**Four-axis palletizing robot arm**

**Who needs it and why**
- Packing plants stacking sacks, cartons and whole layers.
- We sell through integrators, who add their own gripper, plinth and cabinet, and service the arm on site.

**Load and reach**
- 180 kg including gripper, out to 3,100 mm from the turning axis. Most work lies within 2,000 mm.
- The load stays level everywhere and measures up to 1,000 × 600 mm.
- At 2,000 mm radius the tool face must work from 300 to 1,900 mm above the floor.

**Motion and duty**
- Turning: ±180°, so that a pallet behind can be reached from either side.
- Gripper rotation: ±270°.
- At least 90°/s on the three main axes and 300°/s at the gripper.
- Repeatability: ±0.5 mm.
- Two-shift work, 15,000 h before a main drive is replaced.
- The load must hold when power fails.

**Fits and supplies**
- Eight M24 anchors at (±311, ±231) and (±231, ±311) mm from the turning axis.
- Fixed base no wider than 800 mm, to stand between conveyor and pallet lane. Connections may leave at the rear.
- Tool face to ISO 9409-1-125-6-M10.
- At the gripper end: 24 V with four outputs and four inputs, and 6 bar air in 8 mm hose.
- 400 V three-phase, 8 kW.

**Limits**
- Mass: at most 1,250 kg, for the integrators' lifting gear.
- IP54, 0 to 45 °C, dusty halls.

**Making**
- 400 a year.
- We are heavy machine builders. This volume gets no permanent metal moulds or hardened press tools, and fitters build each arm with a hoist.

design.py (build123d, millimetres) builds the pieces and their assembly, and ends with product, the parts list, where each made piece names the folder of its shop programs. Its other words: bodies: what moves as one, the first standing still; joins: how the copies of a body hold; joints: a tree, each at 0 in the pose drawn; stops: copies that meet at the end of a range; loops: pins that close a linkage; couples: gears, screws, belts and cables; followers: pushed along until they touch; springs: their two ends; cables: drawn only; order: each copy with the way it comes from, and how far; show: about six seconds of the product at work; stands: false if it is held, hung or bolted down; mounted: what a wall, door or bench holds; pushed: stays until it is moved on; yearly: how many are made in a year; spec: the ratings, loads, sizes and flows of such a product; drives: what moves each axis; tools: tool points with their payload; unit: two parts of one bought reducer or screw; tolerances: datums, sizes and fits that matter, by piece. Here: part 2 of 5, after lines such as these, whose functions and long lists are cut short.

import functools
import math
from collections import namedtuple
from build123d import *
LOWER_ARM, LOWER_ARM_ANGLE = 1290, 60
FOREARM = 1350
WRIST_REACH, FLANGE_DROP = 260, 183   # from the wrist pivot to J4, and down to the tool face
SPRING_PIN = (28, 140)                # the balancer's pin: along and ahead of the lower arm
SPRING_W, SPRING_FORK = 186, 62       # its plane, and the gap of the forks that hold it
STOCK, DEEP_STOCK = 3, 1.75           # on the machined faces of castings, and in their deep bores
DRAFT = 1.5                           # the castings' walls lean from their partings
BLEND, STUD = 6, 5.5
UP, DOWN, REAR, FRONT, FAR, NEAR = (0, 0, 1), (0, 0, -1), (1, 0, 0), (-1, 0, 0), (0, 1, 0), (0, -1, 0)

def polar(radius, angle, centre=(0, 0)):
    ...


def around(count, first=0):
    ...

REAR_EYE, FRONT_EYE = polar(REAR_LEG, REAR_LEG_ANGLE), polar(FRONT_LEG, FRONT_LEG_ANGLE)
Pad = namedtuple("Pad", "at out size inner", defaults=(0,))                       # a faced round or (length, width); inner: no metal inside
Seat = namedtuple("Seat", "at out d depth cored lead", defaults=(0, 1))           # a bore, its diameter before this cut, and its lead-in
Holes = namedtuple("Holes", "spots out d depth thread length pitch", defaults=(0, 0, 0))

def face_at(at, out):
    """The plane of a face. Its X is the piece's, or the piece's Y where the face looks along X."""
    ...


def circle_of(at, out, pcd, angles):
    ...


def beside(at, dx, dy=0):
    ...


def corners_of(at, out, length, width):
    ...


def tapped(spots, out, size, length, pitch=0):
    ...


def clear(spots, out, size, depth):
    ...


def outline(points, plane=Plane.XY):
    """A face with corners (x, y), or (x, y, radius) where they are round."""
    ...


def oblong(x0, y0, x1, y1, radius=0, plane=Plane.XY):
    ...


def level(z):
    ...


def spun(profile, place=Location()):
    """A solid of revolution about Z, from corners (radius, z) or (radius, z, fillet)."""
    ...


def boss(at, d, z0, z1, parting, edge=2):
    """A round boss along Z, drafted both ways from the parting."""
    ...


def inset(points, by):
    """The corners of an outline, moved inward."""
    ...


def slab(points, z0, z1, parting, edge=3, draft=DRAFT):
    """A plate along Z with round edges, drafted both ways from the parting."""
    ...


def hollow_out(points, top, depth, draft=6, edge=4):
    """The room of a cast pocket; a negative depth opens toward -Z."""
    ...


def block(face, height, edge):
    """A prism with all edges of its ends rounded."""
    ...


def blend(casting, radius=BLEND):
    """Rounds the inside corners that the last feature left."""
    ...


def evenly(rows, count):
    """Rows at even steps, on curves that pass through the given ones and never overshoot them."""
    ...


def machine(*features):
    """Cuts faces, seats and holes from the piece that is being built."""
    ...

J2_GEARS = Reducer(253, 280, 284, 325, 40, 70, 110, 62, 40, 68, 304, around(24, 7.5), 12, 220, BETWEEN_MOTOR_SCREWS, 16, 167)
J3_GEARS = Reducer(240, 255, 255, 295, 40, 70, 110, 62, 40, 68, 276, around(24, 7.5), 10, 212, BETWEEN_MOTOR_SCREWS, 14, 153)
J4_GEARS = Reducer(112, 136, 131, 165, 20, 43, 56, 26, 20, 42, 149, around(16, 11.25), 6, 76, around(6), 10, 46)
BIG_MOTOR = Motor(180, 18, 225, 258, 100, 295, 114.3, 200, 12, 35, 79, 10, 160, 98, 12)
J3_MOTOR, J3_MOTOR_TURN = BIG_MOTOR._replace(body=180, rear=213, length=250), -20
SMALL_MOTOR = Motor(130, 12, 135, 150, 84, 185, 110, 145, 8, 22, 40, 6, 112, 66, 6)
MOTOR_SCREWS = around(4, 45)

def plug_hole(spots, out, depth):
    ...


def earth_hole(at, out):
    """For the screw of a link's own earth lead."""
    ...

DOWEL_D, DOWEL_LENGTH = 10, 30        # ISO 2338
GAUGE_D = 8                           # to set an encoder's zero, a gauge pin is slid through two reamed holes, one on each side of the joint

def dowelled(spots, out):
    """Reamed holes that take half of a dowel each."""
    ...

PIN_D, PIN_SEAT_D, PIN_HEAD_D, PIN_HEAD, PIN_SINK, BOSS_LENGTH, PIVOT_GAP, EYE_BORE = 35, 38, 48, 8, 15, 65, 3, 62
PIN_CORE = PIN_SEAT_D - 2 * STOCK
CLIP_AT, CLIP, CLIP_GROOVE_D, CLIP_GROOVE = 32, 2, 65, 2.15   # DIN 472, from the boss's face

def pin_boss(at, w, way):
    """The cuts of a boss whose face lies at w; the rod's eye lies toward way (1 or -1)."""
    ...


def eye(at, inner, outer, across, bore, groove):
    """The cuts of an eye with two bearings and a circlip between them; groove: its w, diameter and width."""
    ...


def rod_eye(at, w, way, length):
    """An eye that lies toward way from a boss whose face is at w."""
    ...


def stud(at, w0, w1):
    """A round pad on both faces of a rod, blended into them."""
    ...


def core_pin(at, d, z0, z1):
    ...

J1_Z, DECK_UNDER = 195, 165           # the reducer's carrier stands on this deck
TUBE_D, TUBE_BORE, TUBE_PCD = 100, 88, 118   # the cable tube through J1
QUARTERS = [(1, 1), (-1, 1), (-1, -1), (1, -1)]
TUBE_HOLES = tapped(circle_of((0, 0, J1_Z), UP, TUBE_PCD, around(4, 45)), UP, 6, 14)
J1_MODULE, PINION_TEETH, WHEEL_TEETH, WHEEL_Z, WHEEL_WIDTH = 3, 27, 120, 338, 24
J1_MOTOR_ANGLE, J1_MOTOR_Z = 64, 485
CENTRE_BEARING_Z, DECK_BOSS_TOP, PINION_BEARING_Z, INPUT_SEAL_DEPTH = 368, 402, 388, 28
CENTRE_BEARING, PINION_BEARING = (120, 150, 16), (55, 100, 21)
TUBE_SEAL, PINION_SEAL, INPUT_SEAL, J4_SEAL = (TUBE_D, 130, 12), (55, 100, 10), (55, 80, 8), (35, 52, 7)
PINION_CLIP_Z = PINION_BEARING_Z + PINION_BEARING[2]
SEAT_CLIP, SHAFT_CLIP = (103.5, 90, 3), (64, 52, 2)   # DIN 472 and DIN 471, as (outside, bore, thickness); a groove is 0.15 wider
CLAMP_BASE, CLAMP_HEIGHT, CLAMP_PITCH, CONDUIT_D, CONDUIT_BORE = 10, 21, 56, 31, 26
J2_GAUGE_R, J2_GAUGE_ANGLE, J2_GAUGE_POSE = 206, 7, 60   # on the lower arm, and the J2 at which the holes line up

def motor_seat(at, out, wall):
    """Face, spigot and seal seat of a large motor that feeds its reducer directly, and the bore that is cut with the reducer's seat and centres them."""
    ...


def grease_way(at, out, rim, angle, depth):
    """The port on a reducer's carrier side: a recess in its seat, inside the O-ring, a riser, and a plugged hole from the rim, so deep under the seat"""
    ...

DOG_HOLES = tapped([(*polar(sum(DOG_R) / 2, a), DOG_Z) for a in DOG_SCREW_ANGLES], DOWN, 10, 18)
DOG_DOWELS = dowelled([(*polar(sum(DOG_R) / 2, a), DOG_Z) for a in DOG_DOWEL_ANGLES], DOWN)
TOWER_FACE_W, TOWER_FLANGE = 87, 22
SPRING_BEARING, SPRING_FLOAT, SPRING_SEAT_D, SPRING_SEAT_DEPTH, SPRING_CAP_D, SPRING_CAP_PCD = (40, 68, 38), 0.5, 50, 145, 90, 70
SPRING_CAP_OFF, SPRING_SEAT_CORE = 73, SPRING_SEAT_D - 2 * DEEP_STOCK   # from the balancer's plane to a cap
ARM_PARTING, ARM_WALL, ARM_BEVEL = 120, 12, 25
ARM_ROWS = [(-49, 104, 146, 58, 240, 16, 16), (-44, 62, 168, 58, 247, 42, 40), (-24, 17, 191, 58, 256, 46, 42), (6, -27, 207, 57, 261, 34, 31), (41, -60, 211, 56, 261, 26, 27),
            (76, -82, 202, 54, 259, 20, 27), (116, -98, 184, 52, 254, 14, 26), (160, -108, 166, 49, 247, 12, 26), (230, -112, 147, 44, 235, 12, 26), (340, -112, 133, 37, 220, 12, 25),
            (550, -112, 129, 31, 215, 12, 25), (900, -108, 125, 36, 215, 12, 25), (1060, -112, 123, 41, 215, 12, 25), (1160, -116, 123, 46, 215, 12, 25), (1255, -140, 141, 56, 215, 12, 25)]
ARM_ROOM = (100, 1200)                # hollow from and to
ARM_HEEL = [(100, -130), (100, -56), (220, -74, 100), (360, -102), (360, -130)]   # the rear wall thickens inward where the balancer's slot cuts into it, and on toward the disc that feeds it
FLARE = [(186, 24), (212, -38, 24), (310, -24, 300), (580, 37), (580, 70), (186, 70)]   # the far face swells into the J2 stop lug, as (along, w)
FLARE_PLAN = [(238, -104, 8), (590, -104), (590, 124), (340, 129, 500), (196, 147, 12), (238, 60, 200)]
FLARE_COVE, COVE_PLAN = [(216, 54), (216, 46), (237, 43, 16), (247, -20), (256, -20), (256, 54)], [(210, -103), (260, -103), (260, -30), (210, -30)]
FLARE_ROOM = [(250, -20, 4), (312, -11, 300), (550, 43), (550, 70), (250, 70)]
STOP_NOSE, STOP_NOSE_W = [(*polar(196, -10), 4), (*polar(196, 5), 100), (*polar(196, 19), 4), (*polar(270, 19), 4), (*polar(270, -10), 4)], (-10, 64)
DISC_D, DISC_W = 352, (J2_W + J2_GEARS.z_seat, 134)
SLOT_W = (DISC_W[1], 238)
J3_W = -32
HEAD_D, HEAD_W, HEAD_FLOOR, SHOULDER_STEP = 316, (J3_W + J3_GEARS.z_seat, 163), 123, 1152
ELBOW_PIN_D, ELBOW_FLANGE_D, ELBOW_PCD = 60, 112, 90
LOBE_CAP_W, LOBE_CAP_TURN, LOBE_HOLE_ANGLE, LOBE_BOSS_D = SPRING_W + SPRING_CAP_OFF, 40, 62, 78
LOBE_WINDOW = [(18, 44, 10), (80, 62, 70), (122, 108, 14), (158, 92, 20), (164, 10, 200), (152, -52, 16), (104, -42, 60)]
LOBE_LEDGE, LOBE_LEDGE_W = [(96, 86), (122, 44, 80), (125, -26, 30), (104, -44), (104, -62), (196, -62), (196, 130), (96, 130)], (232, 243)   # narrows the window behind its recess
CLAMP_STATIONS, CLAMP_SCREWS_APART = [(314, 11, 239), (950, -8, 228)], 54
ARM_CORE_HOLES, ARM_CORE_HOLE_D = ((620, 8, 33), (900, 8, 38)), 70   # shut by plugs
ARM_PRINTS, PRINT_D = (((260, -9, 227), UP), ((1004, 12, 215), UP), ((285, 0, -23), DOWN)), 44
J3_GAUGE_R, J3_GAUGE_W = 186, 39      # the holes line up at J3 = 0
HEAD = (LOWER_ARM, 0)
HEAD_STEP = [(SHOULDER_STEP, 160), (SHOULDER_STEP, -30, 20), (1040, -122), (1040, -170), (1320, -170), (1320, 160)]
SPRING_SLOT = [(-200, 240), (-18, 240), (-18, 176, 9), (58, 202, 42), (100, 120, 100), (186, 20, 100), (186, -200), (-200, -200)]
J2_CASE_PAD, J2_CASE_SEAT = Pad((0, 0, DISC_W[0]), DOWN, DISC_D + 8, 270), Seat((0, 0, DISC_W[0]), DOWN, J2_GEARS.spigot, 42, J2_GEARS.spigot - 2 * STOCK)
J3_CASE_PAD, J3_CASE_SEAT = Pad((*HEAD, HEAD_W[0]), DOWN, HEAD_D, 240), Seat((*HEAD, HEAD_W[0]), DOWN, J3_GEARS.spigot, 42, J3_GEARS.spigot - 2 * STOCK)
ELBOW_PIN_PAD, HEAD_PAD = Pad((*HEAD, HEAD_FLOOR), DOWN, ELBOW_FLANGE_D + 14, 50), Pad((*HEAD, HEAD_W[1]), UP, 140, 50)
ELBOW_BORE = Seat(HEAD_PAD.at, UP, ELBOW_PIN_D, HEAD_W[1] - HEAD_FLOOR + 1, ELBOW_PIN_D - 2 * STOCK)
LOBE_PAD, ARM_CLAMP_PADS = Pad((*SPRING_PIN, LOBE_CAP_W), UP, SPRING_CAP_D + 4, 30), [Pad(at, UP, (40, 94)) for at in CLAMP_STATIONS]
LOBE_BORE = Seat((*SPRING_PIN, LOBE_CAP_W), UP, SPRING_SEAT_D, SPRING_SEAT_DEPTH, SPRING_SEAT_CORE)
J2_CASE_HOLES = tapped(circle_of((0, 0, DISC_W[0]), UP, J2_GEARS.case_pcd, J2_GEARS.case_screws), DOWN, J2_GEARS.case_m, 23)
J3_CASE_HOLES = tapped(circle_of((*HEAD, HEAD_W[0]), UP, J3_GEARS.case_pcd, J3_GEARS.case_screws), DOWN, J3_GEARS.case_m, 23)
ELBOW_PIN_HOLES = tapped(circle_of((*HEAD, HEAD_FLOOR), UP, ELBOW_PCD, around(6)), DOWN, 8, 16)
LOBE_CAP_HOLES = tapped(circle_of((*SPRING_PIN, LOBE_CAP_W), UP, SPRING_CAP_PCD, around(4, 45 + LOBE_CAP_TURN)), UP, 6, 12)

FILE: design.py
ARM_CLAMP_HOLES = tapped([(u, v + k * CLAMP_SCREWS_APART / 2, w) for u, v, w in CLAMP_STATIONS for k in (1, -1)], UP, 8, 14)
# Grease crosses each reducer: at J2 from this plug to the turret's, at J3 from the forearm's to this one, which is uppermost with the arm leaning forward.
J2_PLUG = plug_hole([(-113, 0, DISC_W[1] - 3)], UP, 41)
J3_PLUG = plug_hole([(*polar(92, -72, HEAD), HEAD_W[1] - 2)], UP, 26)
ARM_GAUGES = [Holes([(*polar(J2_GAUGE_R, J2_GAUGE_ANGLE), STOP_NOSE_W[0])], DOWN, GAUGE_D, 12), Holes([(LOWER_ARM - J3_GAUGE_R, 0, J3_GAUGE_W)], DOWN, GAUGE_D, 8)]
ARM_HOLES = [J2_CASE_HOLES, J3_CASE_HOLES, ELBOW_PIN_HOLES, LOBE_CAP_HOLES, ARM_CLAMP_HOLES, J2_PLUG, J3_PLUG]


def arm_section(along, rear, front, far, near, rear_bevel, front_bevel, wall=0):
    lean = lambda w: abs(w - ARM_PARTING) * math.tan(math.radians(DRAFT))
    rear, front, far, near = rear + wall, front - wall, far + wall, near - wall
    bevel, edge = near - ARM_BEVEL + wall / 2, far + 6
    return outline([(front, ARM_PARTING), (front - lean(bevel), bevel), (front - front_bevel + wall / 2, near), (rear + rear_bevel, near), (rear + lean(bevel), bevel),
                    (rear, ARM_PARTING), (rear + lean(edge), edge), (rear + 8, far), (front - 8, far), (front - lean(edge), edge)], Plane.YZ.offset(along))


@functools.cache
def lower_arm_skin():
    with BuildPart() as arm:
        loft([arm_section(*row) for row in evenly(ARM_ROWS, 44)])
        # The near side steps down to the head, and leaves room for the bell crank
        extrude(outline(HEAD_STEP, level(HEAD_W[1] - 5)), 80, taper=-DRAFT, mode=Mode.SUBTRACT)
        r = HEAD_D / 2
        add(spun([(0, HEAD_W[0] - STOCK), (r - 2, HEAD_W[0] - STOCK, 2), (r, ARM_PARTING), (r - 8, HEAD_W[1] - 7, 3), (r - 15, HEAD_W[1] - 7), (r - 16, HEAD_W[1] - 2, 2),
                  (68, HEAD_W[1] - 2), (66, HEAD_W[1] + STOCK), (0, HEAD_W[1] + STOCK)], Pos(*HEAD)))
        add(block(outline(FLARE, Plane.XZ.offset(-160)), 265, 8) & slab(FLARE_PLAN, -44, 72, 72, 0, 1))
        add(slab(STOP_NOSE, *STOP_NOSE_W, STOP_NOSE_W[1], 2))
        blend(arm)
        add(Solid.extrude(outline(FLARE_COVE, Plane.XZ), (0, -110, 0)) & slab(COVE_PLAN, -44, 72, 72, 0, 1))
        add(boss((0, 0), DISC_D, DISC_W[0] - STOCK, DISC_W[1] + 4, ARM_PARTING, 3))
        add(slab([(-120, 90), (10, 90), (10, 196), (-8, 199), (-106, 138)], 61, DISC_W[1] + 5, ARM_PARTING))
        add(boss((LOWER_ARM - J3_GAUGE_R, 0), 30, J3_GAUGE_W, 52, ARM_PARTING, 1))
        blend(arm, BLEND / 3)
        for spot in ARM_CLAMP_HOLES.spots:
            add(spun([(0, -28), (20, -28), (15, STOCK, 2), (0, STOCK)], Pos(spot)))
            blend(arm)
    return arm.part


@functools.cache
def lower_arm_rooms():
    """Box section, reducer cups and the balancer's slot. The box keeps a wall to the cups, the slot, the window and the step."""
    rows = [row for row in evenly(ARM_ROWS, 44) if ARM_ROOM[0] < row[0] < ARM_ROOM[1]]
    with BuildPart() as box:
        loft([arm_section(*row, wall=ARM_WALL) for row in rows])
        add(block(outline(FLARE_ROOM, Plane.XZ.offset(-112)), 202, 3))
        add([core_pin((0, 0), DISC_D - 8, 0, SLOT_W[0]), core_pin(HEAD, HEAD_D - 4, 0, 200)], mode=Mode.SUBTRACT)
        extrude(outline([(0, 240), (70, 240), (112, 128, 100), (198, 26, 110), (198, -200), (0, -200)], level(SLOT_W[0] - 12)), 160, mode=Mode.SUBTRACT)
        extrude(outline(ARM_HEEL, level(-30)), 300, mode=Mode.SUBTRACT)
        extrude(outline(inset(LOBE_WINDOW, -10), level(SLOT_W[1] - 30)), 70, mode=Mode.SUBTRACT)
        extrude(outline(inset(HEAD_STEP, -12), level(HEAD_W[1] - 16)), 80, mode=Mode.SUBTRACT)
        for at in ARM_CORE_HOLES:
            add(core_pin(at[:2], ARM_CORE_HOLE_D, 20, 80))
        add([face_at(at, out).location * core_pin((0, 0), PRINT_D, -30, 12) for at, out in ARM_PRINTS])
    r2, r3 = J2_GEARS.spigot / 2 - STOCK, J3_GEARS.spigot / 2 - STOCK
    with BuildPart() as shoulder:
        add(spun([(0, 20), (r2, 20), (r2, DISC_W[0] + 39), (131, DISC_W[0] + 39), (130, 114, 8), (0, 114)]))
        add(boss(SPRING_PIN, LOBE_BOSS_D, LOBE_CAP_W - SPRING_SEAT_DEPTH - 16, ARM_PARTING, ARM_PARTING, 6), mode=Mode.SUBTRACT)   # iron round the foot of the pin's bore
    elbow = spun([(0, 20), (r3, 20), (r3, HEAD_W[0] + 39), (118, HEAD_W[0] + 39), (116, 138, 12), (72, 138, 6), (60, HEAD_FLOOR - STOCK), (ELBOW_PIN_D / 2 - STOCK, HEAD_FLOOR - STOCK),
                  (ELBOW_PIN_D / 2 - STOCK, 180), (0, 180)], Pos(*HEAD))
    with BuildPart() as slot:
        add(block(outline(SPRING_SLOT, level(SLOT_W[0])), SLOT_W[1] - SLOT_W[0], 8))
        extrude(outline(LOBE_WINDOW, level(SLOT_W[1] - 20)), 60)
        add(block(outline(LOBE_LEDGE, level(LOBE_LEDGE_W[0])), LOBE_LEDGE_W[1] - LOBE_LEDGE_W[0], 3), mode=Mode.SUBTRACT)
        arch = [(-40, SLOT_W[0] + 2), (-16, SLOT_W[0] + 2), (7, 172, 50), (-18, SLOT_W[1] - 2), (-40, SLOT_W[1] - 2)]
        extrude(outline(arch, Plane.XZ.offset(-150)), -90)
        add(spun([(0, DISC_W[1] - 3), (11, DISC_W[1] - 3), (13, DISC_W[1] + 1), (0, DISC_W[1] + 1)], Pos(*J2_PLUG.spots[0][:2])))
        add(spun([(0, 40), (27, 40), (27, 100), (0, 100)], face_at((*SPRING_PIN, SPRING_W - 6), (*polar(1, LOBE_HOLE_ANGLE), 0)).location))
        for w0, w1 in ((SLOT_W[0] - 1, SPRING_W - SPRING_FORK / 2), (SPRING_W + SPRING_FORK / 2, SLOT_W[1] + 1)):
            add(core_pin(SPRING_PIN, LOBE_BOSS_D, w0, w1), mode=Mode.SUBTRACT)
        add(core_pin(SPRING_PIN, SPRING_SEAT_CORE, LOBE_CAP_W - SPRING_SEAT_DEPTH - STOCK, 280))
    return box.part, shoulder.part, elbow, slot.part


@functools.cache
def lower_arm_casting():
    with BuildPart() as arm:
        add(lower_arm_skin())
        for room in lower_arm_rooms():
            add(room, mode=Mode.SUBTRACT)
    return arm.part


def make_lower_arm():
    with BuildPart() as arm:
        add(lower_arm_casting())
        machine(J2_CASE_PAD, J2_CASE_SEAT, J3_CASE_PAD, J3_CASE_SEAT, ELBOW_PIN_PAD, HEAD_PAD, ELBOW_BORE, LOBE_PAD, LOBE_BORE, *ARM_CLAMP_PADS, *ARM_HOLES, *ARM_GAUGES)
    return arm.part


# ---------------------------------------------------------------- forearm: X from the wrist pivot to J3, Y up
FOREARM_PARTING, FOREARM_WALL = -15, 10
# along, underside, top, far face, near face
FOREARM_ROWS = [(10, -53, 54, -35, 35), (120, -50, 64, -37, 35), (300, -37, 86, -48, 33), (500, -30, 112, -65, 28), (700, -32, 137, -82, 22), (900, -49, 155, -97, 16),
                (1000, -67, 161, -103, 13), (1100, -91, 164, -108, 10), (1200, -121, 165, -111, 6), (1320, -158, 162, -112, 3)]
FOREARM_ROOM = (60, 1290)             # hollow from and to
NOSE_D, NOSE_HALF, NOSE_SEAT_D, WRIST_SHAFT_D = 114, 38, 53, 50
HUB_D, HUB_W, J3_MOTOR_W = 334, (-122, 18), -70
ACCESS_AT, ACCESS, ACCESS_SCREWS = (988, 40, 20), (134, 74), (114, 54)
# The pad under the stop lug meets the lower arm 1 degree beyond the range of J3, on 80 x 26 of its face: 9 MPa under the loaded arm. Its seat is slanted to lie flat on the arm there
LUG_X, LUG_TOP, STOP_LUG_W, LUG_ANGLE = (1086, 1156), 46, 77, 41.5
J3_BUFFER, J3_BUFFER_FLOOR, J3_BUFFER_SCREWS = (80, 55, 12), 4, [(-24, -19), (24, -19)]
LUG_SEAT = polar(135, LUG_ANGLE + 90, polar(186, LUG_ANGLE + 180, (FOREARM, 0)))

J3_BUFFER_FACE = Location((*LUG_SEAT, 4), (0, 0, LUG_ANGLE)) * Rot(90 - DRAFT, 0, 0) * Pos(0, 43.5)
STOP_LUG = [*[(x, LUG_SEAT[1] + (x - LUG_SEAT[0]) * math.tan(math.radians(LUG_ANGLE)), 5) for x in LUG_X], *[(x, LUG_TOP, 5) for x in LUG_X[::-1]]]
LUG_PLINTH, PLINTH_W = inset(STOP_LUG, -7), 14
FOREARM_CORE_HOLES, FOREARM_CORE_HOLE_D = ((330, 26, -48), (680, 50, -78)), 44   # shut by plugs
JUNCTION_AT = (1145, 70, -126)        # seats of the harness on the far side
FOREARM_CLAMPS = [(820, 50, -100), (500, 40, -75)]
JUNCTION_SCREWS, EARTH_BESIDE, JUNCTION_PAD = 76, (-72, -18), (-18, 128)   # a box's pad: its shift and length

HUB = (FOREARM, 0)
NOSE_PADS = [Pad((0, 0, k * NOSE_HALF), (0, 0, k), 84, 40) for k in (1, -1)]
NOSE_BORE = Seat(NOSE_PADS[0].at, UP, NOSE_SEAT_D, 2 * NOSE_HALF + 1, NOSE_SEAT_D - 2 * STOCK)
J3_PAD, J3_SEAT, J3_MOTOR_SEAT = Pad((*HUB, J3_W + 5), UP, 266, 226), Seat((*HUB, J3_W + 5), UP, J3_GEARS.carrier, 5, 62), motor_seat((*HUB, J3_MOTOR_W), DOWN, J3_W - J3_MOTOR_W)
ACCESS_PAD, FOREARM_PADS = Pad(ACCESS_AT, UP, (ACCESS[0] + 14, ACCESS[1] + 14)), [Pad(beside(JUNCTION_AT, JUNCTION_PAD[0]), DOWN, (JUNCTION_PAD[1] + 6, 66)), *[Pad(at, DOWN, (40, 88)) for at in FOREARM_CLAMPS]]
J3_CARRIER_HOLES = clear(circle_of((*HUB, J3_MOTOR_W), DOWN, J3_GEARS.carrier_pcd, [a - J3_MOTOR_TURN for a in J3_GEARS.carrier_screws]), DOWN, J3_GEARS.carrier_m, J3_W - J3_MOTOR_W + 1)
J3_MOTOR_HOLES = tapped(circle_of((*HUB, J3_MOTOR_W), DOWN, BIG_MOTOR.pcd, [a - J3_MOTOR_TURN for a in MOTOR_SCREWS]), DOWN, BIG_MOTOR.m, 20)
ACCESS_HOLES = tapped(corners_of(ACCESS_AT, UP, *ACCESS_SCREWS), UP, 5, 11)
JUNCTION_HOLES, FOREARM_EARTH = tapped(circle_of(JUNCTION_AT, DOWN, JUNCTION_SCREWS, (0, 180)), DOWN, 5, 10), earth_hole(beside(JUNCTION_AT, *EARTH_BESIDE), DOWN)
FOREARM_CLAMP_HOLES = tapped([p for at in FOREARM_CLAMPS for p in circle_of(at, DOWN, CLAMP_PITCH, (90, 270))], DOWN, 5, 10)
J3_BUFFER_HOLES = tapped([tuple((J3_BUFFER_FACE * Pos(*at)).position) for at in J3_BUFFER_SCREWS], tuple(Plane(J3_BUFFER_FACE).z_dir), 6, 11)
J3_GREASE = grease_way((*HUB, J3_W), UP, HUB_D / 2 - 1, -50, 18)
# The switch in the wrist looks at the rim of the nose, and drops out over this notch when the forearm rises 20 degrees over level
SWITCH_ANGLE, SWITCH_TRIP = 195, 20
NOTCH_D, NOTCH_DEPTH, NOTCH_LENGTH, NOTCH_BEYOND_TRIP = 40, 14, 56, 10
NOTCH_AT = polar((NOSE_D + NOTCH_D) / 2 - NOTCH_DEPTH, SWITCH_ANGLE + SWITCH_TRIP + NOTCH_BEYOND_TRIP)
NOSE_NOTCH = Seat((*NOTCH_AT, NOSE_HALF), UP, NOTCH_D, NOTCH_LENGTH, 0, 0)
FOREARM_HOLES = [J3_CARRIER_HOLES, J3_MOTOR_HOLES, ACCESS_HOLES, JUNCTION_HOLES, FOREARM_EARTH, FOREARM_CLAMP_HOLES, J3_BUFFER_HOLES, J3_GREASE.port, J3_GREASE.riser]
EAR_ANGLE, EAR_W = 180 + LOWER_ARM_ANGLE, (-28, -2)   # of the J3 gauge hole
FOREARM_GAUGE = Holes([(*polar(J3_GAUGE_R, EAR_ANGLE, HUB), EAR_W[0])], DOWN, GAUGE_D, EAR_W[1] - EAR_W[0] + 1)


def forearm_section(along, under, top, far, near, wall=0):
    lean = lambda w: abs(w - FOREARM_PARTING) * math.tan(math.radians(DRAFT))
    under, top, far, near, r = under + wall, top - wall, far + wall, near - wall, 9 - wall / 2
    return outline([(top, FOREARM_PARTING), (top - lean(near), near, r), (under + lean(near), near, r), (under, FOREARM_PARTING), (under + lean(far), far, r), (top - lean(far), far, r)], Plane.YZ.offset(along))


@functools.cache
def forearm_skin():
    x, y, w = ACCESS_AT
    with BuildPart() as arm:
        loft([forearm_section(*row) for row in evenly(FOREARM_ROWS, 24)])
        add(boss((0, 0), NOSE_D, 2 - NOSE_HALF, NOSE_HALF - 2, FOREARM_PARTING, 3))
        blend(arm)
        add(boss((0, 0), 80, -NOSE_HALF - STOCK, NOSE_HALF + STOCK, FOREARM_PARTING, 1))
        add(boss(HUB, HUB_D, *HUB_W, FOREARM_PARTING, 4))
        extrude(oblong(x - ACCESS[0] / 2 - 3, y - ACCESS[1] / 2 - 3, x + ACCESS[0] / 2 + 3, y + ACCESS[1] / 2 + 3, 8, level(8)), w + STOCK - 8, taper=3)
        blend(arm)
        add(hollow_out(LUG_PLINTH, 3, 3 - PLINTH_W, DRAFT, 1.5))
        add(hollow_out(STOP_LUG, 5, 5 - STOP_LUG_W, DRAFT, 3))
        blend(arm, BLEND / 2)
        add(hollow_out([(1101, -23, 4), (1143, 14, 4), (1143, 33, 4), (1101, 33, 4)], STOP_LUG_W, 43, 3, 1.5), mode=Mode.SUBTRACT)
        add(slab([(*polar(r, EAR_ANGLE + turn, HUB), *round_) for r, turn, *round_ in ((160, -14), (J3_GAUGE_R + 13, -4, 8), (J3_GAUGE_R + 13, 4, 8), (160, 12))], *EAR_W, FOREARM_PARTING, 2))
        for (x, y, w), half in ((FOREARM_PADS[0].at, (JUNCTION_PAD[1] / 2, 30)), *[(at, (15, 39)) for at in FOREARM_CLAMPS]):
            extrude(oblong(x - half[0], y - half[1], x + half[0], y + half[1], 8, level(w + 23)), -23 - STOCK, taper=3)
    return arm.part


@functools.cache
def forearm_rooms():
    rows = [row for row in evenly(FOREARM_ROWS, 24) if FOREARM_ROOM[0] < row[0] < FOREARM_ROOM[1]]
    x, y, _ = ACCESS_AT
    with BuildPart() as box:
        loft([forearm_section(*row, wall=FOREARM_WALL) for row in rows])
        add(core_pin(HUB, HUB_D - 6, *HUB_W), mode=Mode.SUBTRACT)
        extrude(oblong(x - 46, y - 22, x + 46, y + 22, 12, level(-10)), 45)
        for at in FOREARM_CORE_HOLES:
            add(core_pin(at[:2], FOREARM_CORE_HOLE_D, -95, -20))
    r = J3_GEARS.carrier / 2 - STOCK
    hub = spun([(0, HUB_W[0] - 10), (148, HUB_W[0] - 10), (144, J3_MOTOR_W + 3, 6), (134, J3_MOTOR_W + 3), (130, J3_MOTOR_W - STOCK), (32, J3_MOTOR_W - STOCK), (32, J3_W + STOCK), (r, J3_W + STOCK),
                (r, J3_W + 5 + STOCK), (129, J3_W + 5 + STOCK), (134, J3_W, 3), (150, J3_W, 6), (151, HUB_W[1] + 10), (0, HUB_W[1] + 10)], Pos(*HUB))
    return box.part, hub, core_pin((0, 0), NOSE_BORE.cored, -50, 50)


@functools.cache
def forearm_casting():
    with BuildPart() as arm:
        add(forearm_skin())
        for room in forearm_rooms():
            add(room, mode=Mode.SUBTRACT)
    return arm.part


def make_forearm():
    with BuildPart() as arm:
        add(forearm_casting())
        machine(*NOSE_PADS, NOSE_BORE, NOSE_NOTCH, J3_PAD, J3_SEAT, J3_GREASE.recess, *J3_MOTOR_SEAT, ACCESS_PAD, *FOREARM_PADS, *FOREARM_HOLES, FOREARM_GAUGE)
    return arm.part


# ---------------------------------------------------------------- bell crank, about J3
CRANK_W, CRANK_PARTING, CRANK_POCKET = (168, 212), 190, 15
CRANK_HUB_D, CRANK_HUB_W, CRANK_BORE, CRANK_CLIP_W, CRANK_GROOVE_D = 134, (HEAD_W[1] + PIVOT_GAP, 240), 95, 203, 98.5
FRONT_BOSS_W, REAR_BOSS_W, SMALL_EYE_D, LARGE_EYE_D = 165, 158, 92, 102
CRANK = [(-338, 212), (-185, 146, 300), (-54, -36), (50, -40), (190, 108, 330), (390, 160), (368, 230), (60, 118, 620), (-308, 276)]
CRANK_RECESS = [(-256, 190, 8), (-176, 155, 250), (-80, 30, 8), (-44, 78, 70), (44, 78, 70), (82, 12, 8), (184, 119, 280), (312, 153, 8), (298, 190, 8), (60, 105, 600), (-236, 231, 8)]
CRANK_SLOT = (116, 30, 62, 126)       # radius, width, from and to
CRANK_BRACKET_AT, CRANK_BRACKET_ANGLE, CRANK_BRACKET_SCREWS = (-250, 232, 233), -27, 34
CRANK_BOSSES, CRANK_PAD = [pin_boss(FRONT_EYE, FRONT_BOSS_W, -1), pin_boss(REAR_EYE, REAR_BOSS_W, -1)], Pad(CRANK_BRACKET_AT, UP, 68)
CRANK_HUB = eye((0, 0), *CRANK_HUB_W, CRANK_HUB_D + 4, CRANK_BORE, (CRANK_CLIP_W, CRANK_GROOVE_D, 3.15))
CRANK_HOLES = tapped(circle_of(CRANK_BRACKET_AT, UP, CRANK_BRACKET_SCREWS, (CRANK_BRACKET_ANGLE, CRANK_BRACKET_ANGLE + 180)), UP, 8, 16)


@functools.cache
def crank_skin():
    radius, width, first, last = CRANK_SLOT
    with BuildSketch(level(CRANK_PARTING)) as slot:
        SlotArc(Edge.make_circle(radius, start_angle=first, end_angle=last), width)
    with BuildSketch(level(CRANK_PARTING)) as rim:
        SlotArc(Edge.make_circle(radius, start_angle=first, end_angle=last), width + 16)
    with BuildPart() as crank:
        add(slab(CRANK, *CRANK_W, CRANK_PARTING))
        add([hollow_out(CRANK_RECESS, CRANK_W[1], CRANK_POCKET), hollow_out(CRANK_RECESS, CRANK_W[0], -CRANK_POCKET)], mode=Mode.SUBTRACT)
        extrude(rim.sketch, 18, both=True, taper=3)
        extrude(slot.sketch, 25, both=True, taper=-3, mode=Mode.SUBTRACT)
        add(boss((0, 0), CRANK_HUB_D, CRANK_HUB_W[0] - STOCK, CRANK_HUB_W[1] + STOCK, CRANK_PARTING))
        blend(crank)
        add(boss(FRONT_EYE, SMALL_EYE_D, FRONT_BOSS_W - STOCK, FRONT_BOSS_W + BOSS_LENGTH + STOCK, CRANK_PARTING))
        blend(crank)
        add(boss(REAR_EYE, LARGE_EYE_D + 2, REAR_BOSS_W - STOCK, REAR_BOSS_W + BOSS_LENGTH + STOCK, CRANK_PARTING))
        blend(crank)
        for spot in CRANK_HOLES.spots:
            add(boss(spot[:2], 30, CRANK_PARTING, spot[2] + STOCK, CRANK_PARTING, 0))
        add(boss(polar(SMALL_EYE_D / 2, -13, FRONT_EYE), 20, CRANK_PARTING, FRONT_BOSS_W + BOSS_LENGTH - 2, CRANK_PARTING, 0))   # fills the slit between two bosses
    return crank.part


CRANK_CORES = [((0, 0), CRANK_BORE), (FRONT_EYE, PIN_SEAT_D), (REAR_EYE, PIN_SEAT_D)]


def make_bell_crank():
    with BuildPart() as crank:
        add(crank_skin())
        add([core_pin(at, d - 2 * STOCK, 150, 250) for at, d in CRANK_CORES], mode=Mode.SUBTRACT)
        machine(*CRANK_HUB, *CRANK_BOSSES[0], *CRANK_BOSSES[1], CRANK_PAD, CRANK_HOLES)
    return crank.part


# ---------------------------------------------------------------- rear link and upper rod: X from eye to eye
LINK_W, LINK_PARTING, LINK_EYE, LINK_POCKET = (104, 152), 128, 65, 17
LINK_HALF = [(0, 42), (95, 8, 400), (430, -57, 1800)]
LINK_BOW = [(0, -40), (LOWER_ARM / 2, -172, 900), (LOWER_ARM, -40)]
LINK_RECESS = [(134, -11, 17), (420, -66, 700), (594, -71, 30), (590, -147, 30), (126, -54, 17)]
LINK_STUDS = [(107, -26), (LOWER_ARM / 2, -108), (LOWER_ARM - 107, -26)]
LINK_EYES = [rod_eye((0, 0), TOWER_FACE_W, 1, LINK_EYE), rod_eye((LOWER_ARM, 0), REAR_BOSS_W, -1, LINK_EYE)]
LINK_HOLES = tapped([(*at, LINK_W[1] + STUD) for at in LINK_STUDS[:2]], UP, 8, 16)


def mirrored(points, length):
    return [(length - p[0], *p[1:]) for p in points[::-1]]


@functools.cache
def link_skin():
    with BuildPart() as link:
        add(slab([*LINK_BOW, *mirrored(LINK_HALF, LOWER_ARM)[::-1], *LINK_HALF[::-1]], *LINK_W, LINK_PARTING))
        for recess in (LINK_RECESS, mirrored(LINK_RECESS, LOWER_ARM)):
            add([hollow_out(recess, LINK_W[1], LINK_POCKET), hollow_out(recess, LINK_W[0], -LINK_POCKET)], mode=Mode.SUBTRACT)
        add([boss((x, 0), LARGE_EYE_D, TOWER_FACE_W + PIVOT_GAP - STOCK, REAR_BOSS_W - PIVOT_GAP + STOCK, LINK_PARTING) for x in (0, LOWER_ARM)])
        blend(link)
        add([stud(at, *LINK_W) for at in LINK_STUDS])
    return link.part


def make_rear_link():
    with BuildPart() as link:
        add(link_skin())
        add([core_pin((x, 0), EYE_BORE - 2 * STOCK, 80, 170) for x in (0, LOWER_ARM)], mode=Mode.SUBTRACT)
        machine(*LINK_EYES[0], *LINK_EYES[1], LINK_HOLES)
    return link.part


ROD_W, ROD_PARTING, ROD_HEIGHT, ROD_EYE, ROD_POCKET = (113, 155), 134, 59, 74, 15
ROD_STUD_FROM, ROD_SLOTS, ROD_SLOT = 85, 4, (246, 38)
ROD_STUDS = [ROD_STUD_FROM + k * (FOREARM - 2 * ROD_STUD_FROM) / ROD_SLOTS for k in range(ROD_SLOTS + 1)]
HORN_BOSS_W = 100
ROD_EYES = [rod_eye((0, 0), HORN_BOSS_W, 1, ROD_EYE), rod_eye((FOREARM, 0), FRONT_BOSS_W, -1, ROD_EYE)]


@functools.cache
def rod_skin():
    upper = [(8, 42), (66, ROD_HEIGHT / 2, 200)]
    upper += mirrored(upper, FOREARM)
    with BuildPart() as rod:
        add(slab([*[(p[0], -p[1], *p[2:]) for p in upper], *upper[::-1]], *ROD_W, ROD_PARTING))
        for ends in zip(ROD_STUDS, ROD_STUDS[1:]):
            x, (length, height) = sum(ends) / 2, ROD_SLOT
            slot = [(x + i * length / 2, j * height / 2, height / 2 - 1) for i, j in QUARTERS]
            add([hollow_out(slot, ROD_W[1], ROD_POCKET), hollow_out(slot, ROD_W[0], -ROD_POCKET)], mode=Mode.SUBTRACT)
        add([stud((x, 0), *ROD_W) for x in ROD_STUDS])
        add(boss((0, 0), SMALL_EYE_D, HORN_BOSS_W + PIVOT_GAP - STOCK, HORN_BOSS_W + PIVOT_GAP + ROD_EYE + STOCK, ROD_PARTING))
        blend(rod)
        add(boss((FOREARM, 0), SMALL_EYE_D, FRONT_BOSS_W - PIVOT_GAP - ROD_EYE - STOCK, FRONT_BOSS_W - PIVOT_GAP + STOCK, ROD_PARTING))
        blend(rod)
    return rod.part


def make_upper_rod():
    with BuildPart() as rod:
        add(rod_skin())
        add([core_pin((x, 0), EYE_BORE - 2 * STOCK, 70, 190) for x in (0, FOREARM)], mode=Mode.SUBTRACT)
        machine(*ROD_EYES[0], *ROD_EYES[1])
    return rod.part


# ---------------------------------------------------------------- wrist housing, about its pivot, in the frame side()
CUP_X, CUP_R, CUP_WALL, CUP_UNDER, CUP_FLOOR = -280, 103, 10, -71, -56
FORK_W, FORK_D, FORK_BORE, WRIST_COVER_D, WRIST_COVER_PCD = (41, 88), 118, 80, 110, 96
J4_Y, J4_MOTOR_Y, NECK_R = -147, -25, 83
CHIN, CHIN_HALF = [(-98, -60), (-66, -66, 40), (-32, -86, 24), (-10, -61, 2), (-38, -49, 40), (-56, -58)], 63   # ties the cheeks together under the forearm's nose
J4_SEAT_Y = J4_Y + J4_GEARS.z_seat
NEAR_WALL = [(-400, -80), (20, -80), (20, 50), (-56, 52, 100), (-200, 116, 330), (-290, 255), (-345, 255), (-352, 192), (-334, 150, 45), (-384, 82, 120), (-400, 40)]
FAR_WALL = [(320, 45), (112, 45, 20), (84, 8, 80), (24, -62, 80), (20, -130), (320, -130)]   # the rim falls toward the far side, as (y, w)
HOSE_PAD_AT, HOSE_SCREWS_APART = (-312, -10, -108), 26
WRIST_JUNCTION_AT = (-156, -18, -104)
SWITCH_M, SWITCH_PITCH, SWITCH_LENGTH, SWITCH_GAP, POST_R, POST_HALF = 18, 1, 65, 4, (96, 110), 17   # the limit switch, and its post on the floor
SIDEWAYS, UNDERSIDE = (0, 1, 0), (0, -1, 0)
J4_AXIS = lambda y: (-WRIST_REACH, y, 0)
WRIST_FORK = [Pad((0, 0, FORK_W[1]), UP, FORK_D + 4, 70), Pad((0, 0, -FORK_W[1]), DOWN, FORK_D + 4, 70)]
FORK_BORES = [Seat(pad.at, pad.out, FORK_BORE, 2 * FORK_W[1] + 1, FORK_BORE - 2 * DEEP_STOCK) for pad in WRIST_FORK]
WRIST_HORN = pin_boss(FRONT_EYE, HORN_BOSS_W, 1)
WRIST_PADS = [Pad(HOSE_PAD_AT, DOWN, (60, 50)), Pad(beside(WRIST_JUNCTION_AT, JUNCTION_PAD[0]), DOWN, (JUNCTION_PAD[1] + 8, 64))]
J4_SEAL_SEAT = Seat(J4_AXIS(-70), UNDERSIDE, J4_SEAL[1], 8, 40)
J4_PAD, J4_SPIGOT = Pad(J4_AXIS(J4_SEAT_Y), UNDERSIDE, 172, 120), Seat(J4_AXIS(J4_SEAT_Y), UNDERSIDE, J4_GEARS.spigot, 15, J4_GEARS.spigot - 2 * STOCK)
J4_MOTOR_PAD, J4_MOTOR_SPIGOT = Pad(J4_AXIS(J4_MOTOR_Y), SIDEWAYS, (134, 134)), Seat(J4_AXIS(J4_MOTOR_Y), SIDEWAYS, SMALL_MOTOR.spigot, 5, 102, 0)
WRIST_COVER_HOLES = [tapped(circle_of(pad.at, pad.out, WRIST_COVER_PCD, around(6, 30)), pad.out, 6, 12) for pad in WRIST_FORK]
J4_CASE_HOLES = tapped(circle_of(J4_AXIS(J4_SEAT_Y), SIDEWAYS, J4_GEARS.case_pcd, J4_GEARS.case_screws), UNDERSIDE, J4_GEARS.case_m, 14)
J4_MOTOR_HOLES = tapped(circle_of(J4_AXIS(J4_MOTOR_Y), SIDEWAYS, SMALL_MOTOR.pcd, MOTOR_SCREWS), SIDEWAYS, SMALL_MOTOR.m, 15)
HOSE_HOLES = tapped(circle_of(HOSE_PAD_AT, DOWN, HOSE_SCREWS_APART, (0, 180)), DOWN, 6, 11)
WRIST_JUNCTION_HOLES, WRIST_EARTH = tapped(circle_of(WRIST_JUNCTION_AT, DOWN, JUNCTION_SCREWS, (0, 180)), DOWN, 5, 9), earth_hole(beside(WRIST_JUNCTION_AT, *EARTH_BESIDE), DOWN)
J4_VENT = plug_hole([(-WRIST_REACH, -87, -NECK_R)], DOWN, 28)
SWITCH_HOLE = tapped([(*polar(POST_R[0], SWITCH_ANGLE), 0)], (*polar(-1, SWITCH_ANGLE), 0), SWITCH_M, POST_R[1] - POST_R[0] + 3, SWITCH_PITCH)
WRIST_HOLES = [*WRIST_COVER_HOLES, J4_CASE_HOLES, J4_MOTOR_HOLES, HOSE_HOLES, WRIST_JUNCTION_HOLES, WRIST_EARTH, J4_VENT, SWITCH_HOLE]


def cup_plan(y, wall=0):
    """The wrist seen from above: round at the front, and narrowing to the fork."""
    r, plane = CUP_R - wall, Plane((0, y, 0), (1, 0, 0), (0, 1, 0))
    return outline([(CUP_X - r, -r - 7, r - 1), (wall, wall - 82), (wall, 82 - wall), (CUP_X - r, r + 7, r - 1)], plane)


@functools.cache
def wrist_casting():
    upright = face_at(J4_AXIS(0), SIDEWAYS).location
    with BuildPart() as wrist:
        extrude(cup_plan(CUP_UNDER), 330)
        fillet(wrist.faces().sort_by(Axis.Y)[0].edges().filter_by(lambda e: e.center().X < -1), 12)
        extrude(outline(NEAR_WALL), 130, both=True, mode=Mode.INTERSECT)
        extrude(outline([(-190, -80), (-150, CUP_UNDER - 0.5, 100), (-20, -59, 100), (25, -48), (25, -80)]), 130, both=True, mode=Mode.SUBTRACT)
        add(block(cup_plan(CUP_FLOOR, CUP_WALL), 400, 5), mode=Mode.SUBTRACT)
        extrude(outline(FAR_WALL, Plane.YZ.offset(-400)), 345, mode=Mode.SUBTRACT)
        # Neck, fork and horn
        add(spun([(0, J4_SEAT_Y - STOCK), (NECK_R, J4_SEAT_Y - STOCK), (NECK_R, CUP_UNDER - 7, 12), (89, CUP_UNDER + 2), (0, CUP_UNDER + 2)], upright))
        blend(wrist)
        for way in (1, -1):
            add(spun([(0, way * FORK_W[0]), (FORK_D / 2, way * FORK_W[0]), (FORK_D / 2, way * (FORK_W[1] - 6), 4), (WRIST_COVER_D / 2 + 1, way * (FORK_W[1] + STOCK)), (0, way * (FORK_W[1] + STOCK))]))
        extrude(oblong(-78, -90, 70, 70, 0, level(-FORK_W[0])), 2 * FORK_W[0], mode=Mode.SUBTRACT)
        extrude(outline(CHIN), CHIN_HALF, both=True)
        add(boss(FRONT_EYE, SMALL_EYE_D, HORN_BOSS_W - BOSS_LENGTH - STOCK, HORN_BOSS_W + STOCK, HORN_BOSS_W - BOSS_LENGTH / 2))
        neck = Plane((0, 0, 0), (1, 0, 0), (0, 1, 0))
        loft([oblong(x0, -w1, x1, -w0, 4, neck.offset(y)) for y, x0, x1, w0, w1 in ((112, -292, -266, 91, 101), (150, -318, -264, 84, 100), (190, -346, -274, 62, 99), (228, -358, -292, 42, 97))])
        extrude(oblong(-64, -59, 64, 59, 8, face_at(J4_AXIS(CUP_FLOOR - 3), SIDEWAYS)), J4_MOTOR_Y - CUP_FLOOR + 3 + STOCK)
        blend(wrist)
        post = face_at(SWITCH_HOLE.spots[0], SWITCH_HOLE.out)
        extrude(outline([(POST_HALF, POST_HALF, 12), (POST_HALF, -POST_HALF, 12), (-35, -POST_HALF - 3), (-35, POST_HALF + 3)], post), POST_R[0] - POST_R[1])
        blend(wrist, BLEND / 2)
        for (x, y, w), half in ((HOSE_PAD_AT, (24, 17)), (WRIST_PADS[1].at, (JUNCTION_PAD[1] / 2, 26))):
            extrude(oblong(x - half[0], y - half[1], x + half[0], y + half[1], 5, level(w - STOCK)), 27, taper=-DRAFT)
        # Cored holes and the gear room
        r = J4_GEARS.spigot / 2 - STOCK
        add(spun([(0, -120), (r, -120), (r, J4_SEAT_Y + 12), (58, J4_SEAT_Y + 12), (57, -70, 4), (20, -70), (20, -58), (50, -50, 5), (52, 0), (0, 0)], upright), mode=Mode.SUBTRACT)
        extrude(oblong(-80, -28, -58, 28, 8, face_at((0, -80, 0), SIDEWAYS)), 30, mode=Mode.SUBTRACT)
        add([core_pin((0, 0), FORK_BORES[0].cored, -100, 100), core_pin(FRONT_EYE, PIN_CORE, 20, 110)], mode=Mode.SUBTRACT)
    return wrist.part


def make_wrist_housing():
    with BuildPart() as wrist:
        add(wrist_casting())
        machine(*WRIST_FORK, *FORK_BORES, *WRIST_HORN, *WRIST_PADS, J4_PAD, J4_SPIGOT, J4_SEAL_SEAT, J4_MOTOR_PAD, J4_MOTOR_SPIGOT, *WRIST_HOLES)
    return wrist.part


# ---------------------------------------------------------------- turned pieces: profiles are (radius, z)
def stepped(outside, inside=(), edge=0.5):
    """The profile of a turned piece from its steps (diameter, from, to), with its outer corners broken, but for those of screw holes."""
    corners = [(d / 2, z) for d, *ends in outside for z in ends]
    bore = [(d / 2, z) for d, *ends in inside for z in ends] or [(0, corners[0][1]), (0, corners[-1][1])]
    ring, profile = corners + bore[::-1], []
    ring = [p for p, q in zip(ring, [*ring[1:], ring[0]]) if p != q]
    for before, here, after in zip([ring[-1], *ring[:-1]], ring, [*ring[1:], ring[0]]):
        a, b = (Vector(here) - Vector(before)).normalized(), (Vector(after) - Vector(here)).normalized()
        if (here in corners or here[0] > 8) and a.cross(b).Z > 0.5:
            profile += [(round(p.X, 3), round(p.Y, 3)) for p in (Vector(here) - a * edge, Vector(here) + b * edge)]
        else:
            profile.append(here)
    return profile


def turned(profile, *features):
    with BuildPart() as piece:
        revolve(outline(profile, Plane.XZ), Axis.Z)
        machine(*features)
    return piece.part


TIGHT, SNUG, PUSH, PRESS = 0.04, 0.02, 0.01, 0.1   # oversize: of a pin in iron, of a shaft in a ball bearing, in a taper bearing's cone (k5) and of its cup, of a pressed cap
FREE, REGISTER = 0.03, 0.04                        # undersize: of a spigot, and of the large spigots of the reducers, whose seats are gauged to H7
TaperBearing = namedtuple("TaperBearing", "d outer width")
EYE_BEARING, CRANK_BEARING, WRIST_BEARING = TaperBearing(PIN_D, EYE_BORE, 18), TaperBearing(ELBOW_PIN_D, CRANK_BORE, 23), TaperBearing(WRIST_SHAFT_D, FORK_BORE, 20)
EYE_STACK = (CLIP_AT - CLIP / 2 - EYE_BEARING.width, CLIP_AT + CLIP / 2 + EYE_BEARING.width)
CRANK_CLIP = 3
CRANK_STACK = (CRANK_CLIP_W - CRANK_CLIP / 2 - CRANK_BEARING.width, CRANK_CLIP_W + CRANK_CLIP / 2 + CRANK_BEARING.width)
WRIST_STACK = (56, 56 + WRIST_BEARING.width)
PIN_WASHER, ELBOW_WASHER, ELBOW_FLANGE, COVER = 8, 8, 12, 6
# Each pivot's shim is picked from a ground set, after its bearings are measured in their eye, for a preload of 0.02 to 0.04.
# Seal sleeves, lip seals and preload shims of the pivots, as (bore, outside, width)
EYE_SLEEVE, EYE_SEAL, EYE_SHIM = (PIN_D + 0.06, 45, EYE_STACK[0]), (45, EYE_BORE, 7), (PIN_D + 0.1, 42, CLIP)
CRANK_SLEEVE, CRANK_SEAL, CRANK_SHIM = (ELBOW_PIN_D + 0.06, 72, CRANK_STACK[0] - HEAD_W[1]), (72, CRANK_BORE, 10), (ELBOW_PIN_D + 0.1, 68, CRANK_CLIP)
WRIST_SLEEVE, WRIST_SEAL, WRIST_SHIM = (WRIST_SHAFT_D + 0.06, 62, WRIST_STACK[0] - NOSE_HALF), (62, FORK_BORE, 8), (63, FORK_BORE - 0.1, 1)

ROD_PIN = stepped([(PIN_HEAD_D, PIN_SINK - BOSS_LENGTH - PIN_HEAD, PIN_SINK - BOSS_LENGTH), (PIN_SEAT_D + TIGHT, PIN_SINK - BOSS_LENGTH, -0.5), (PIN_D + PUSH, -0.5, EYE_STACK[1] - 0.5)], edge=0.8)
ROD_PIN_THREAD = tapped([(0, 0, EYE_STACK[1] - 0.5)], UP, 10, 23)
PIN_WASHER_PROFILE = stepped([(46, 0, PIN_WASHER)], [(11, 0, PIN_WASHER)])
ROD_CAP = stepped([(EYE_BORE + PRESS, -7, 0), (76, 0, 1), (88, 1, 3)], [(52, -7, -1), (0, -1, 3)])   # a lever goes in under the rim
LINK_CAP = stepped([(EYE_BORE + PRESS, -7, 0), (72, 0, 1.5), (LARGE_EYE_D - 1, 1.5, 14)], [(52, -7, 8), (0, 8, 14)])
ELBOW_PIN = stepped([(ELBOW_FLANGE_D, HEAD_FLOOR - ELBOW_FLANGE, HEAD_FLOOR), (ELBOW_PIN_D + PUSH, HEAD_FLOOR, CRANK_STACK[1] - 0.5)], edge=1)
ELBOW_PIN_THREAD = tapped([(0, 0, CRANK_STACK[1] - 0.5)], UP, 12, 25)
ELBOW_PIN_BOLTS = clear(circle_of((0, 0, HEAD_FLOOR - ELBOW_FLANGE), UP, ELBOW_PCD, around(6)), DOWN, 8, ELBOW_FLANGE + 1)
ELBOW_WASHER_PROFILE = stepped([(74, 0, ELBOW_WASHER)], [(13.5, 0, ELBOW_WASHER)])
ELBOW_CAP = stepped([(CRANK_BORE + PRESS, -8, 0), (108, 0, 1.5), (CRANK_HUB_D - 4, 1.5, 13)], [(84, -8, 9), (0, 9, 13)])
# The wrist shaft is pressed into the nose as far as its collar, which is the land of the near seal.
WRIST_SHAFT = stepped([(WRIST_SHAFT_D + PUSH, -WRIST_STACK[1] - 1, 0.5 - NOSE_HALF), (NOSE_SEAT_D + TIGHT, 0.5 - NOSE_HALF, NOSE_HALF), (WRIST_SEAL[0], NOSE_HALF, WRIST_STACK[0]),
                       (WRIST_SHAFT_D + PUSH, WRIST_STACK[0], WRIST_STACK[1] + 1)], edge=0.8)

WRIST_SHAFT_THREAD = tapped([(0, 0, WRIST_STACK[1] + 1)], UP, 12, 24)   # for a puller
WRIST_SPIGOT = WRIST_STACK[1] + WRIST_SHIM[2] - FORK_W[1]
WRIST_COVER = stepped([(FORK_BORE - FREE, WRIST_SPIGOT, 0), (WRIST_COVER_D, 0, COVER)], [(70, WRIST_SPIGOT, -2), (0, -2, COVER)])
WRIST_COVER_BOLTS = clear(circle_of((0, 0, COVER), UP, WRIST_COVER_PCD, around(6, 30)), UP, 6, COVER + 1)
SPRING_SHOULDER, SPRING_BUSH_FROM = [SPRING_CAP_OFF + k * (SPRING_BEARING[2] / 2 + SPRING_FLOAT) for k in (-1, 1)]
SPRING_PIN_PROFILE = stepped([(SPRING_SEAT_D - SNUG, 0.5, SPRING_SHOULDER), (SPRING_BEARING[0] - SNUG, SPRING_SHOULDER, SPRING_SEAT_DEPTH)], edge=1)
SPRING_BUSH = stepped([(SPRING_SEAT_D - FREE, SPRING_BUSH_FROM, SPRING_SEAT_DEPTH)], [(SPRING_BEARING[0], SPRING_BUSH_FROM, SPRING_SEAT_DEPTH)])
SPRING_PIN_THREAD = tapped([(0, 0, 0.5)], DOWN, 10, 20)   # for a puller
SPRING_CAP = stepped([(SPRING_CAP_D, 0, COVER)])
SPRING_CAP_BOLTS = clear(circle_of((0, 0, COVER), UP, SPRING_CAP_PCD, around(4, 45)), UP, 6, COVER + 1)
TUBE_FLANGE, TUBE_TOP, TUBE_RING_Z, CORD = 8, 405, J1_Z - 12, 3
TUBE_GROOVE = (TUBE_D - 5, TUBE_RING_Z - 2, TUBE_RING_Z + 2)
CABLE_TUBE = stepped([(TUBE_D - FREE, DECK_UNDER + 2, J1_Z), (130, J1_Z, J1_Z + TUBE_FLANGE), (TUBE_D, J1_Z + TUBE_FLANGE, TUBE_TOP)], [(TUBE_BORE, DECK_UNDER + 2, TUBE_TOP)], edge=1.5)
TUBE_BOLTS = clear([(x, y, J1_Z + TUBE_FLANGE) for x, y, _ in TUBE_HOLES.spots], UP, 6, TUBE_FLANGE + 1)

# Tool flange to ISO 9409-1-125-6-M10: rim 160, bore 80 H7, six M10 and a 10 H7 dowel hole on a circle of 125.
FLANGE_R, FLANGE_HEIGHT, FLANGE_SINK = 74, J4_Y + FLANGE_DROP, 22
TOOL_FLANGE = stepped([(160, 0, 9), (2 * FLANGE_R, 9, FLANGE_HEIGHT + 3)], [(80, 0, 12), (0, 12, FLANGE_HEIGHT), (J4_GEARS.carrier, FLANGE_HEIGHT, FLANGE_HEIGHT + 3)], edge=0.8)
TOOL_HOLES = tapped(circle_of((0, 0, 0), DOWN, 125, around(6, 0)), DOWN, 10, 18)
TOOL_DOWEL = Holes(circle_of((0, 0, 0), DOWN, 125, [150]), DOWN, 10, 12)
FLANGE_SINKS = [Seat(at, DOWN, 18, FLANGE_SINK, 0, 0) for at in circle_of((0, 0, 0), DOWN, J4_GEARS.carrier_pcd, J4_GEARS.carrier_screws)]
FLANGE_BOLTS = clear([(*sink.at[:2], FLANGE_SINK) for sink in FLANGE_SINKS], DOWN, 10, FLANGE_HEIGHT - FLANGE_SINK + 1)
FLANGE_DOWEL = dowelled([(0, J4_GEARS.carrier_pcd / 2, FLANGE_HEIGHT)], UP)
J4_PLUG = plug_hole([(0, -FLANGE_R, 24)], NEAR, 70)
TICK_PLATE_Z, TICK_SCREWS_APART = 30, 20
TICK_PLATE_HOLES = tapped([(-FLANGE_R, k * TICK_SCREWS_APART / 2, TICK_PLATE_Z) for k in (1, -1)], FRONT, 3, 8)
J4_GREASE_WAY = Holes([(0, -8, FLANGE_HEIGHT)], UP, 6, 12)   # into the carrier's bore


def make_rod_pin():
    return turned(ROD_PIN, ROD_PIN_THREAD)


def make_pin_washer():
    return turned(PIN_WASHER_PROFILE)


def make_rod_cap():
    return turned(ROD_CAP)


def make_link_cap():
    return turned(LINK_CAP)


def make_elbow_pin():
    return turned(ELBOW_PIN, ELBOW_PIN_THREAD, ELBOW_PIN_BOLTS)


def make_elbow_washer():
    return turned(ELBOW_WASHER_PROFILE)


def make_elbow_cap():
    return turned(ELBOW_CAP)


def make_wrist_shaft():
    return turned(WRIST_SHAFT, WRIST_SHAFT_THREAD)


def make_wrist_cover():
    return turned(WRIST_COVER, WRIST_COVER_BOLTS)


def make_balancer_pin():
    return turned(SPRING_PIN_PROFILE, SPRING_PIN_THREAD)


def make_balancer_bush():
    return turned(SPRING_BUSH)


def make_balancer_cap():
    return turned(SPRING_CAP, SPRING_CAP_BOLTS)


def make_cable_tube():
    with BuildPart() as tube:
        revolve(outline(CABLE_TUBE, Plane.XZ), Axis.Z)
        revolve(oblong(TUBE_GROOVE[0] / 2, TUBE_GROOVE[1], TUBE_D, TUBE_GROOVE[2], plane=Plane.XZ), Axis.Z, mode=Mode.SUBTRACT)
        machine(TUBE_BOLTS)
    return tube.part


def make_tool_flange():
    with BuildPart() as flange:
        revolve(outline(TOOL_FLANGE, Plane.XZ), Axis.Z)
        machine(*FLANGE_SINKS, FLANGE_BOLTS, TOOL_HOLES, TOOL_DOWEL, FLANGE_DOWEL, J4_PLUG, J4_GREASE_WAY, TICK_PLATE_HOLES)
    return flange.part


# ---------------------------------------------------------------- the J1 gear pair
BACKLASH, PRESSURE_ANGLE = 0.15, 20
CENTRE_HUB_D, WHEEL_WEB, WHEEL_PCD = 128, 12, 150
PINION_Z = (WHEEL_Z - 3 - J1_MOTOR_Z, WHEEL_Z + WHEEL_WIDTH + 3 - J1_MOTOR_Z)
PINION_SHOULDER, SLEEVE_FROM, PINION_JOURNAL, PINION_FLOOR = PINION_BEARING_Z - J1_MOTOR_Z, -12, PINION_BEARING[0], -BIG_MOTOR.shaft - 3
KEY_ABOVE = {10: 3.3, 6: 2.8}         # depth of a hub's keyway, DIN 6885
WHEEL = stepped([(J1_MODULE * (WHEEL_TEETH + 2), 0, WHEEL_WIDTH)], [(CENTRE_HUB_D, 0, WHEEL_WEB), (320, WHEEL_WEB, WHEEL_WIDTH)])
WHEEL_BOLTS = clear(circle_of((0, 0, WHEEL_WEB), UP, WHEEL_PCD, around(8)), UP, 8, WHEEL_WEB + 1)
PINION_KEYWAY, PINION_RELIEF = (-66, SLEEVE_FROM), (42.5, -70, -64)
PINION_GROOVE = (SHAFT_CLIP[1], PINION_CLIP_Z - J1_MOTOR_Z, PINION_CLIP_Z - J1_MOTOR_Z + SHAFT_CLIP[2] + 0.15)


def pinion_profile(stock=0):
    return stepped([(J1_MODULE * (PINION_TEETH + 2), *PINION_Z), (65, PINION_Z[1], PINION_SHOULDER), (PINION_JOURNAL + SNUG + stock, PINION_SHOULDER, SLEEVE_FROM)],
                   [(0, PINION_Z[0], PINION_FLOOR), (BIG_MOTOR.shaft_d - stock, PINION_FLOOR, SLEEVE_FROM)], edge=1)


def tooth_gaps(teeth, z):
    """The gaps of an involute wheel whose first tooth lies on +X."""
    pitch_r = J1_MODULE * teeth / 2
    base_r, root_r, tip_r = pitch_r * math.cos(math.radians(PRESSURE_ANGLE)), pitch_r - 1.25 * J1_MODULE, pitch_r + 1.1 * J1_MODULE
    involute = lambda r: math.tan(math.acos(base_r / r)) - math.acos(base_r / r)
    half_gap = lambda r: math.degrees((math.pi * J1_MODULE + 2 * BACKLASH) / (4 * pitch_r) + involute(r) - involute(pitch_r))
    start = max(base_r, root_r + 0.3 * J1_MODULE)
    radii = [start + (tip_r - start) * k / 4 for k in range(5)]
    flanks = [[Vector(polar(r, way * half_gap(r))) for r in radii] for way in (1, -1)]
    feet = [Vector(polar(root_r, way * 0.45 * half_gap(start))) for way in (1, -1)]
    rounds = [Edge.make_tangent_arc(flank[0], flank[0] - flank[1], foot) for flank, foot in zip(flanks, feet)]
    gap = Face(Wire([*map(Edge.make_spline, flanks), *rounds, Edge.make_line(*feet), Edge.make_line(flanks[0][-1], flanks[1][-1])]))
    return [Location((0, 0, z), (0, 0, angle)) * gap for angle in around(teeth, 180 / teeth)]


def make_j1_wheel():
    with BuildPart() as wheel:
        revolve(outline(WHEEL, Plane.XZ), Axis.Z)
        extrude(tooth_gaps(WHEEL_TEETH, -1), WHEEL_WIDTH + 2, dir=UP, mode=Mode.SUBTRACT)
        machine(WHEEL_BOLTS)
    return wheel.part


def keyway(motor, z0, z1):
    return Solid.extrude(oblong(0, -motor.key / 2, motor.shaft_d / 2 + KEY_ABOVE[motor.key], motor.key / 2, plane=level(z0)), (0, 0, z1 - z0))


def make_j1_pinion():
    with BuildPart() as pinion:
        revolve(outline(pinion_profile(), Plane.XZ), Axis.Z)
        add(core_pin((0, 0), *PINION_RELIEF), mode=Mode.SUBTRACT)
        revolve(oblong(PINION_GROOVE[0] / 2, PINION_GROOVE[1], PINION_JOURNAL, PINION_GROOVE[2], plane=Plane.XZ), Axis.Z, mode=Mode.SUBTRACT)
        extrude(tooth_gaps(PINION_TEETH, PINION_Z[0] - 1), PINION_Z[1] - PINION_Z[0] + 2, dir=UP, mode=Mode.SUBTRACT)
        add(keyway(BIG_MOTOR, *PINION_KEYWAY), mode=Mode.SUBTRACT)
    return pinion.part


# ---------------------------------------------------------------- J1 stop: the dog pushes a finger, whose bar slides in two blocks, against the buffer of either
DOG_THICK, DOG_HALF_ANGLE, DOG_TAB = 25, 29, (355, 26)
DOG_BOLTS = clear([(x, y, DOG_THICK) for x, y, _ in DOG_HOLES.spots], UP, 10, DOG_THICK + 1)
DOG_DOWEL_HOLES = Holes([(x, y, DOG_THICK) for x, y, _ in DOG_DOWELS.spots], UP, DOWEL_D, DOG_THICK + 1)
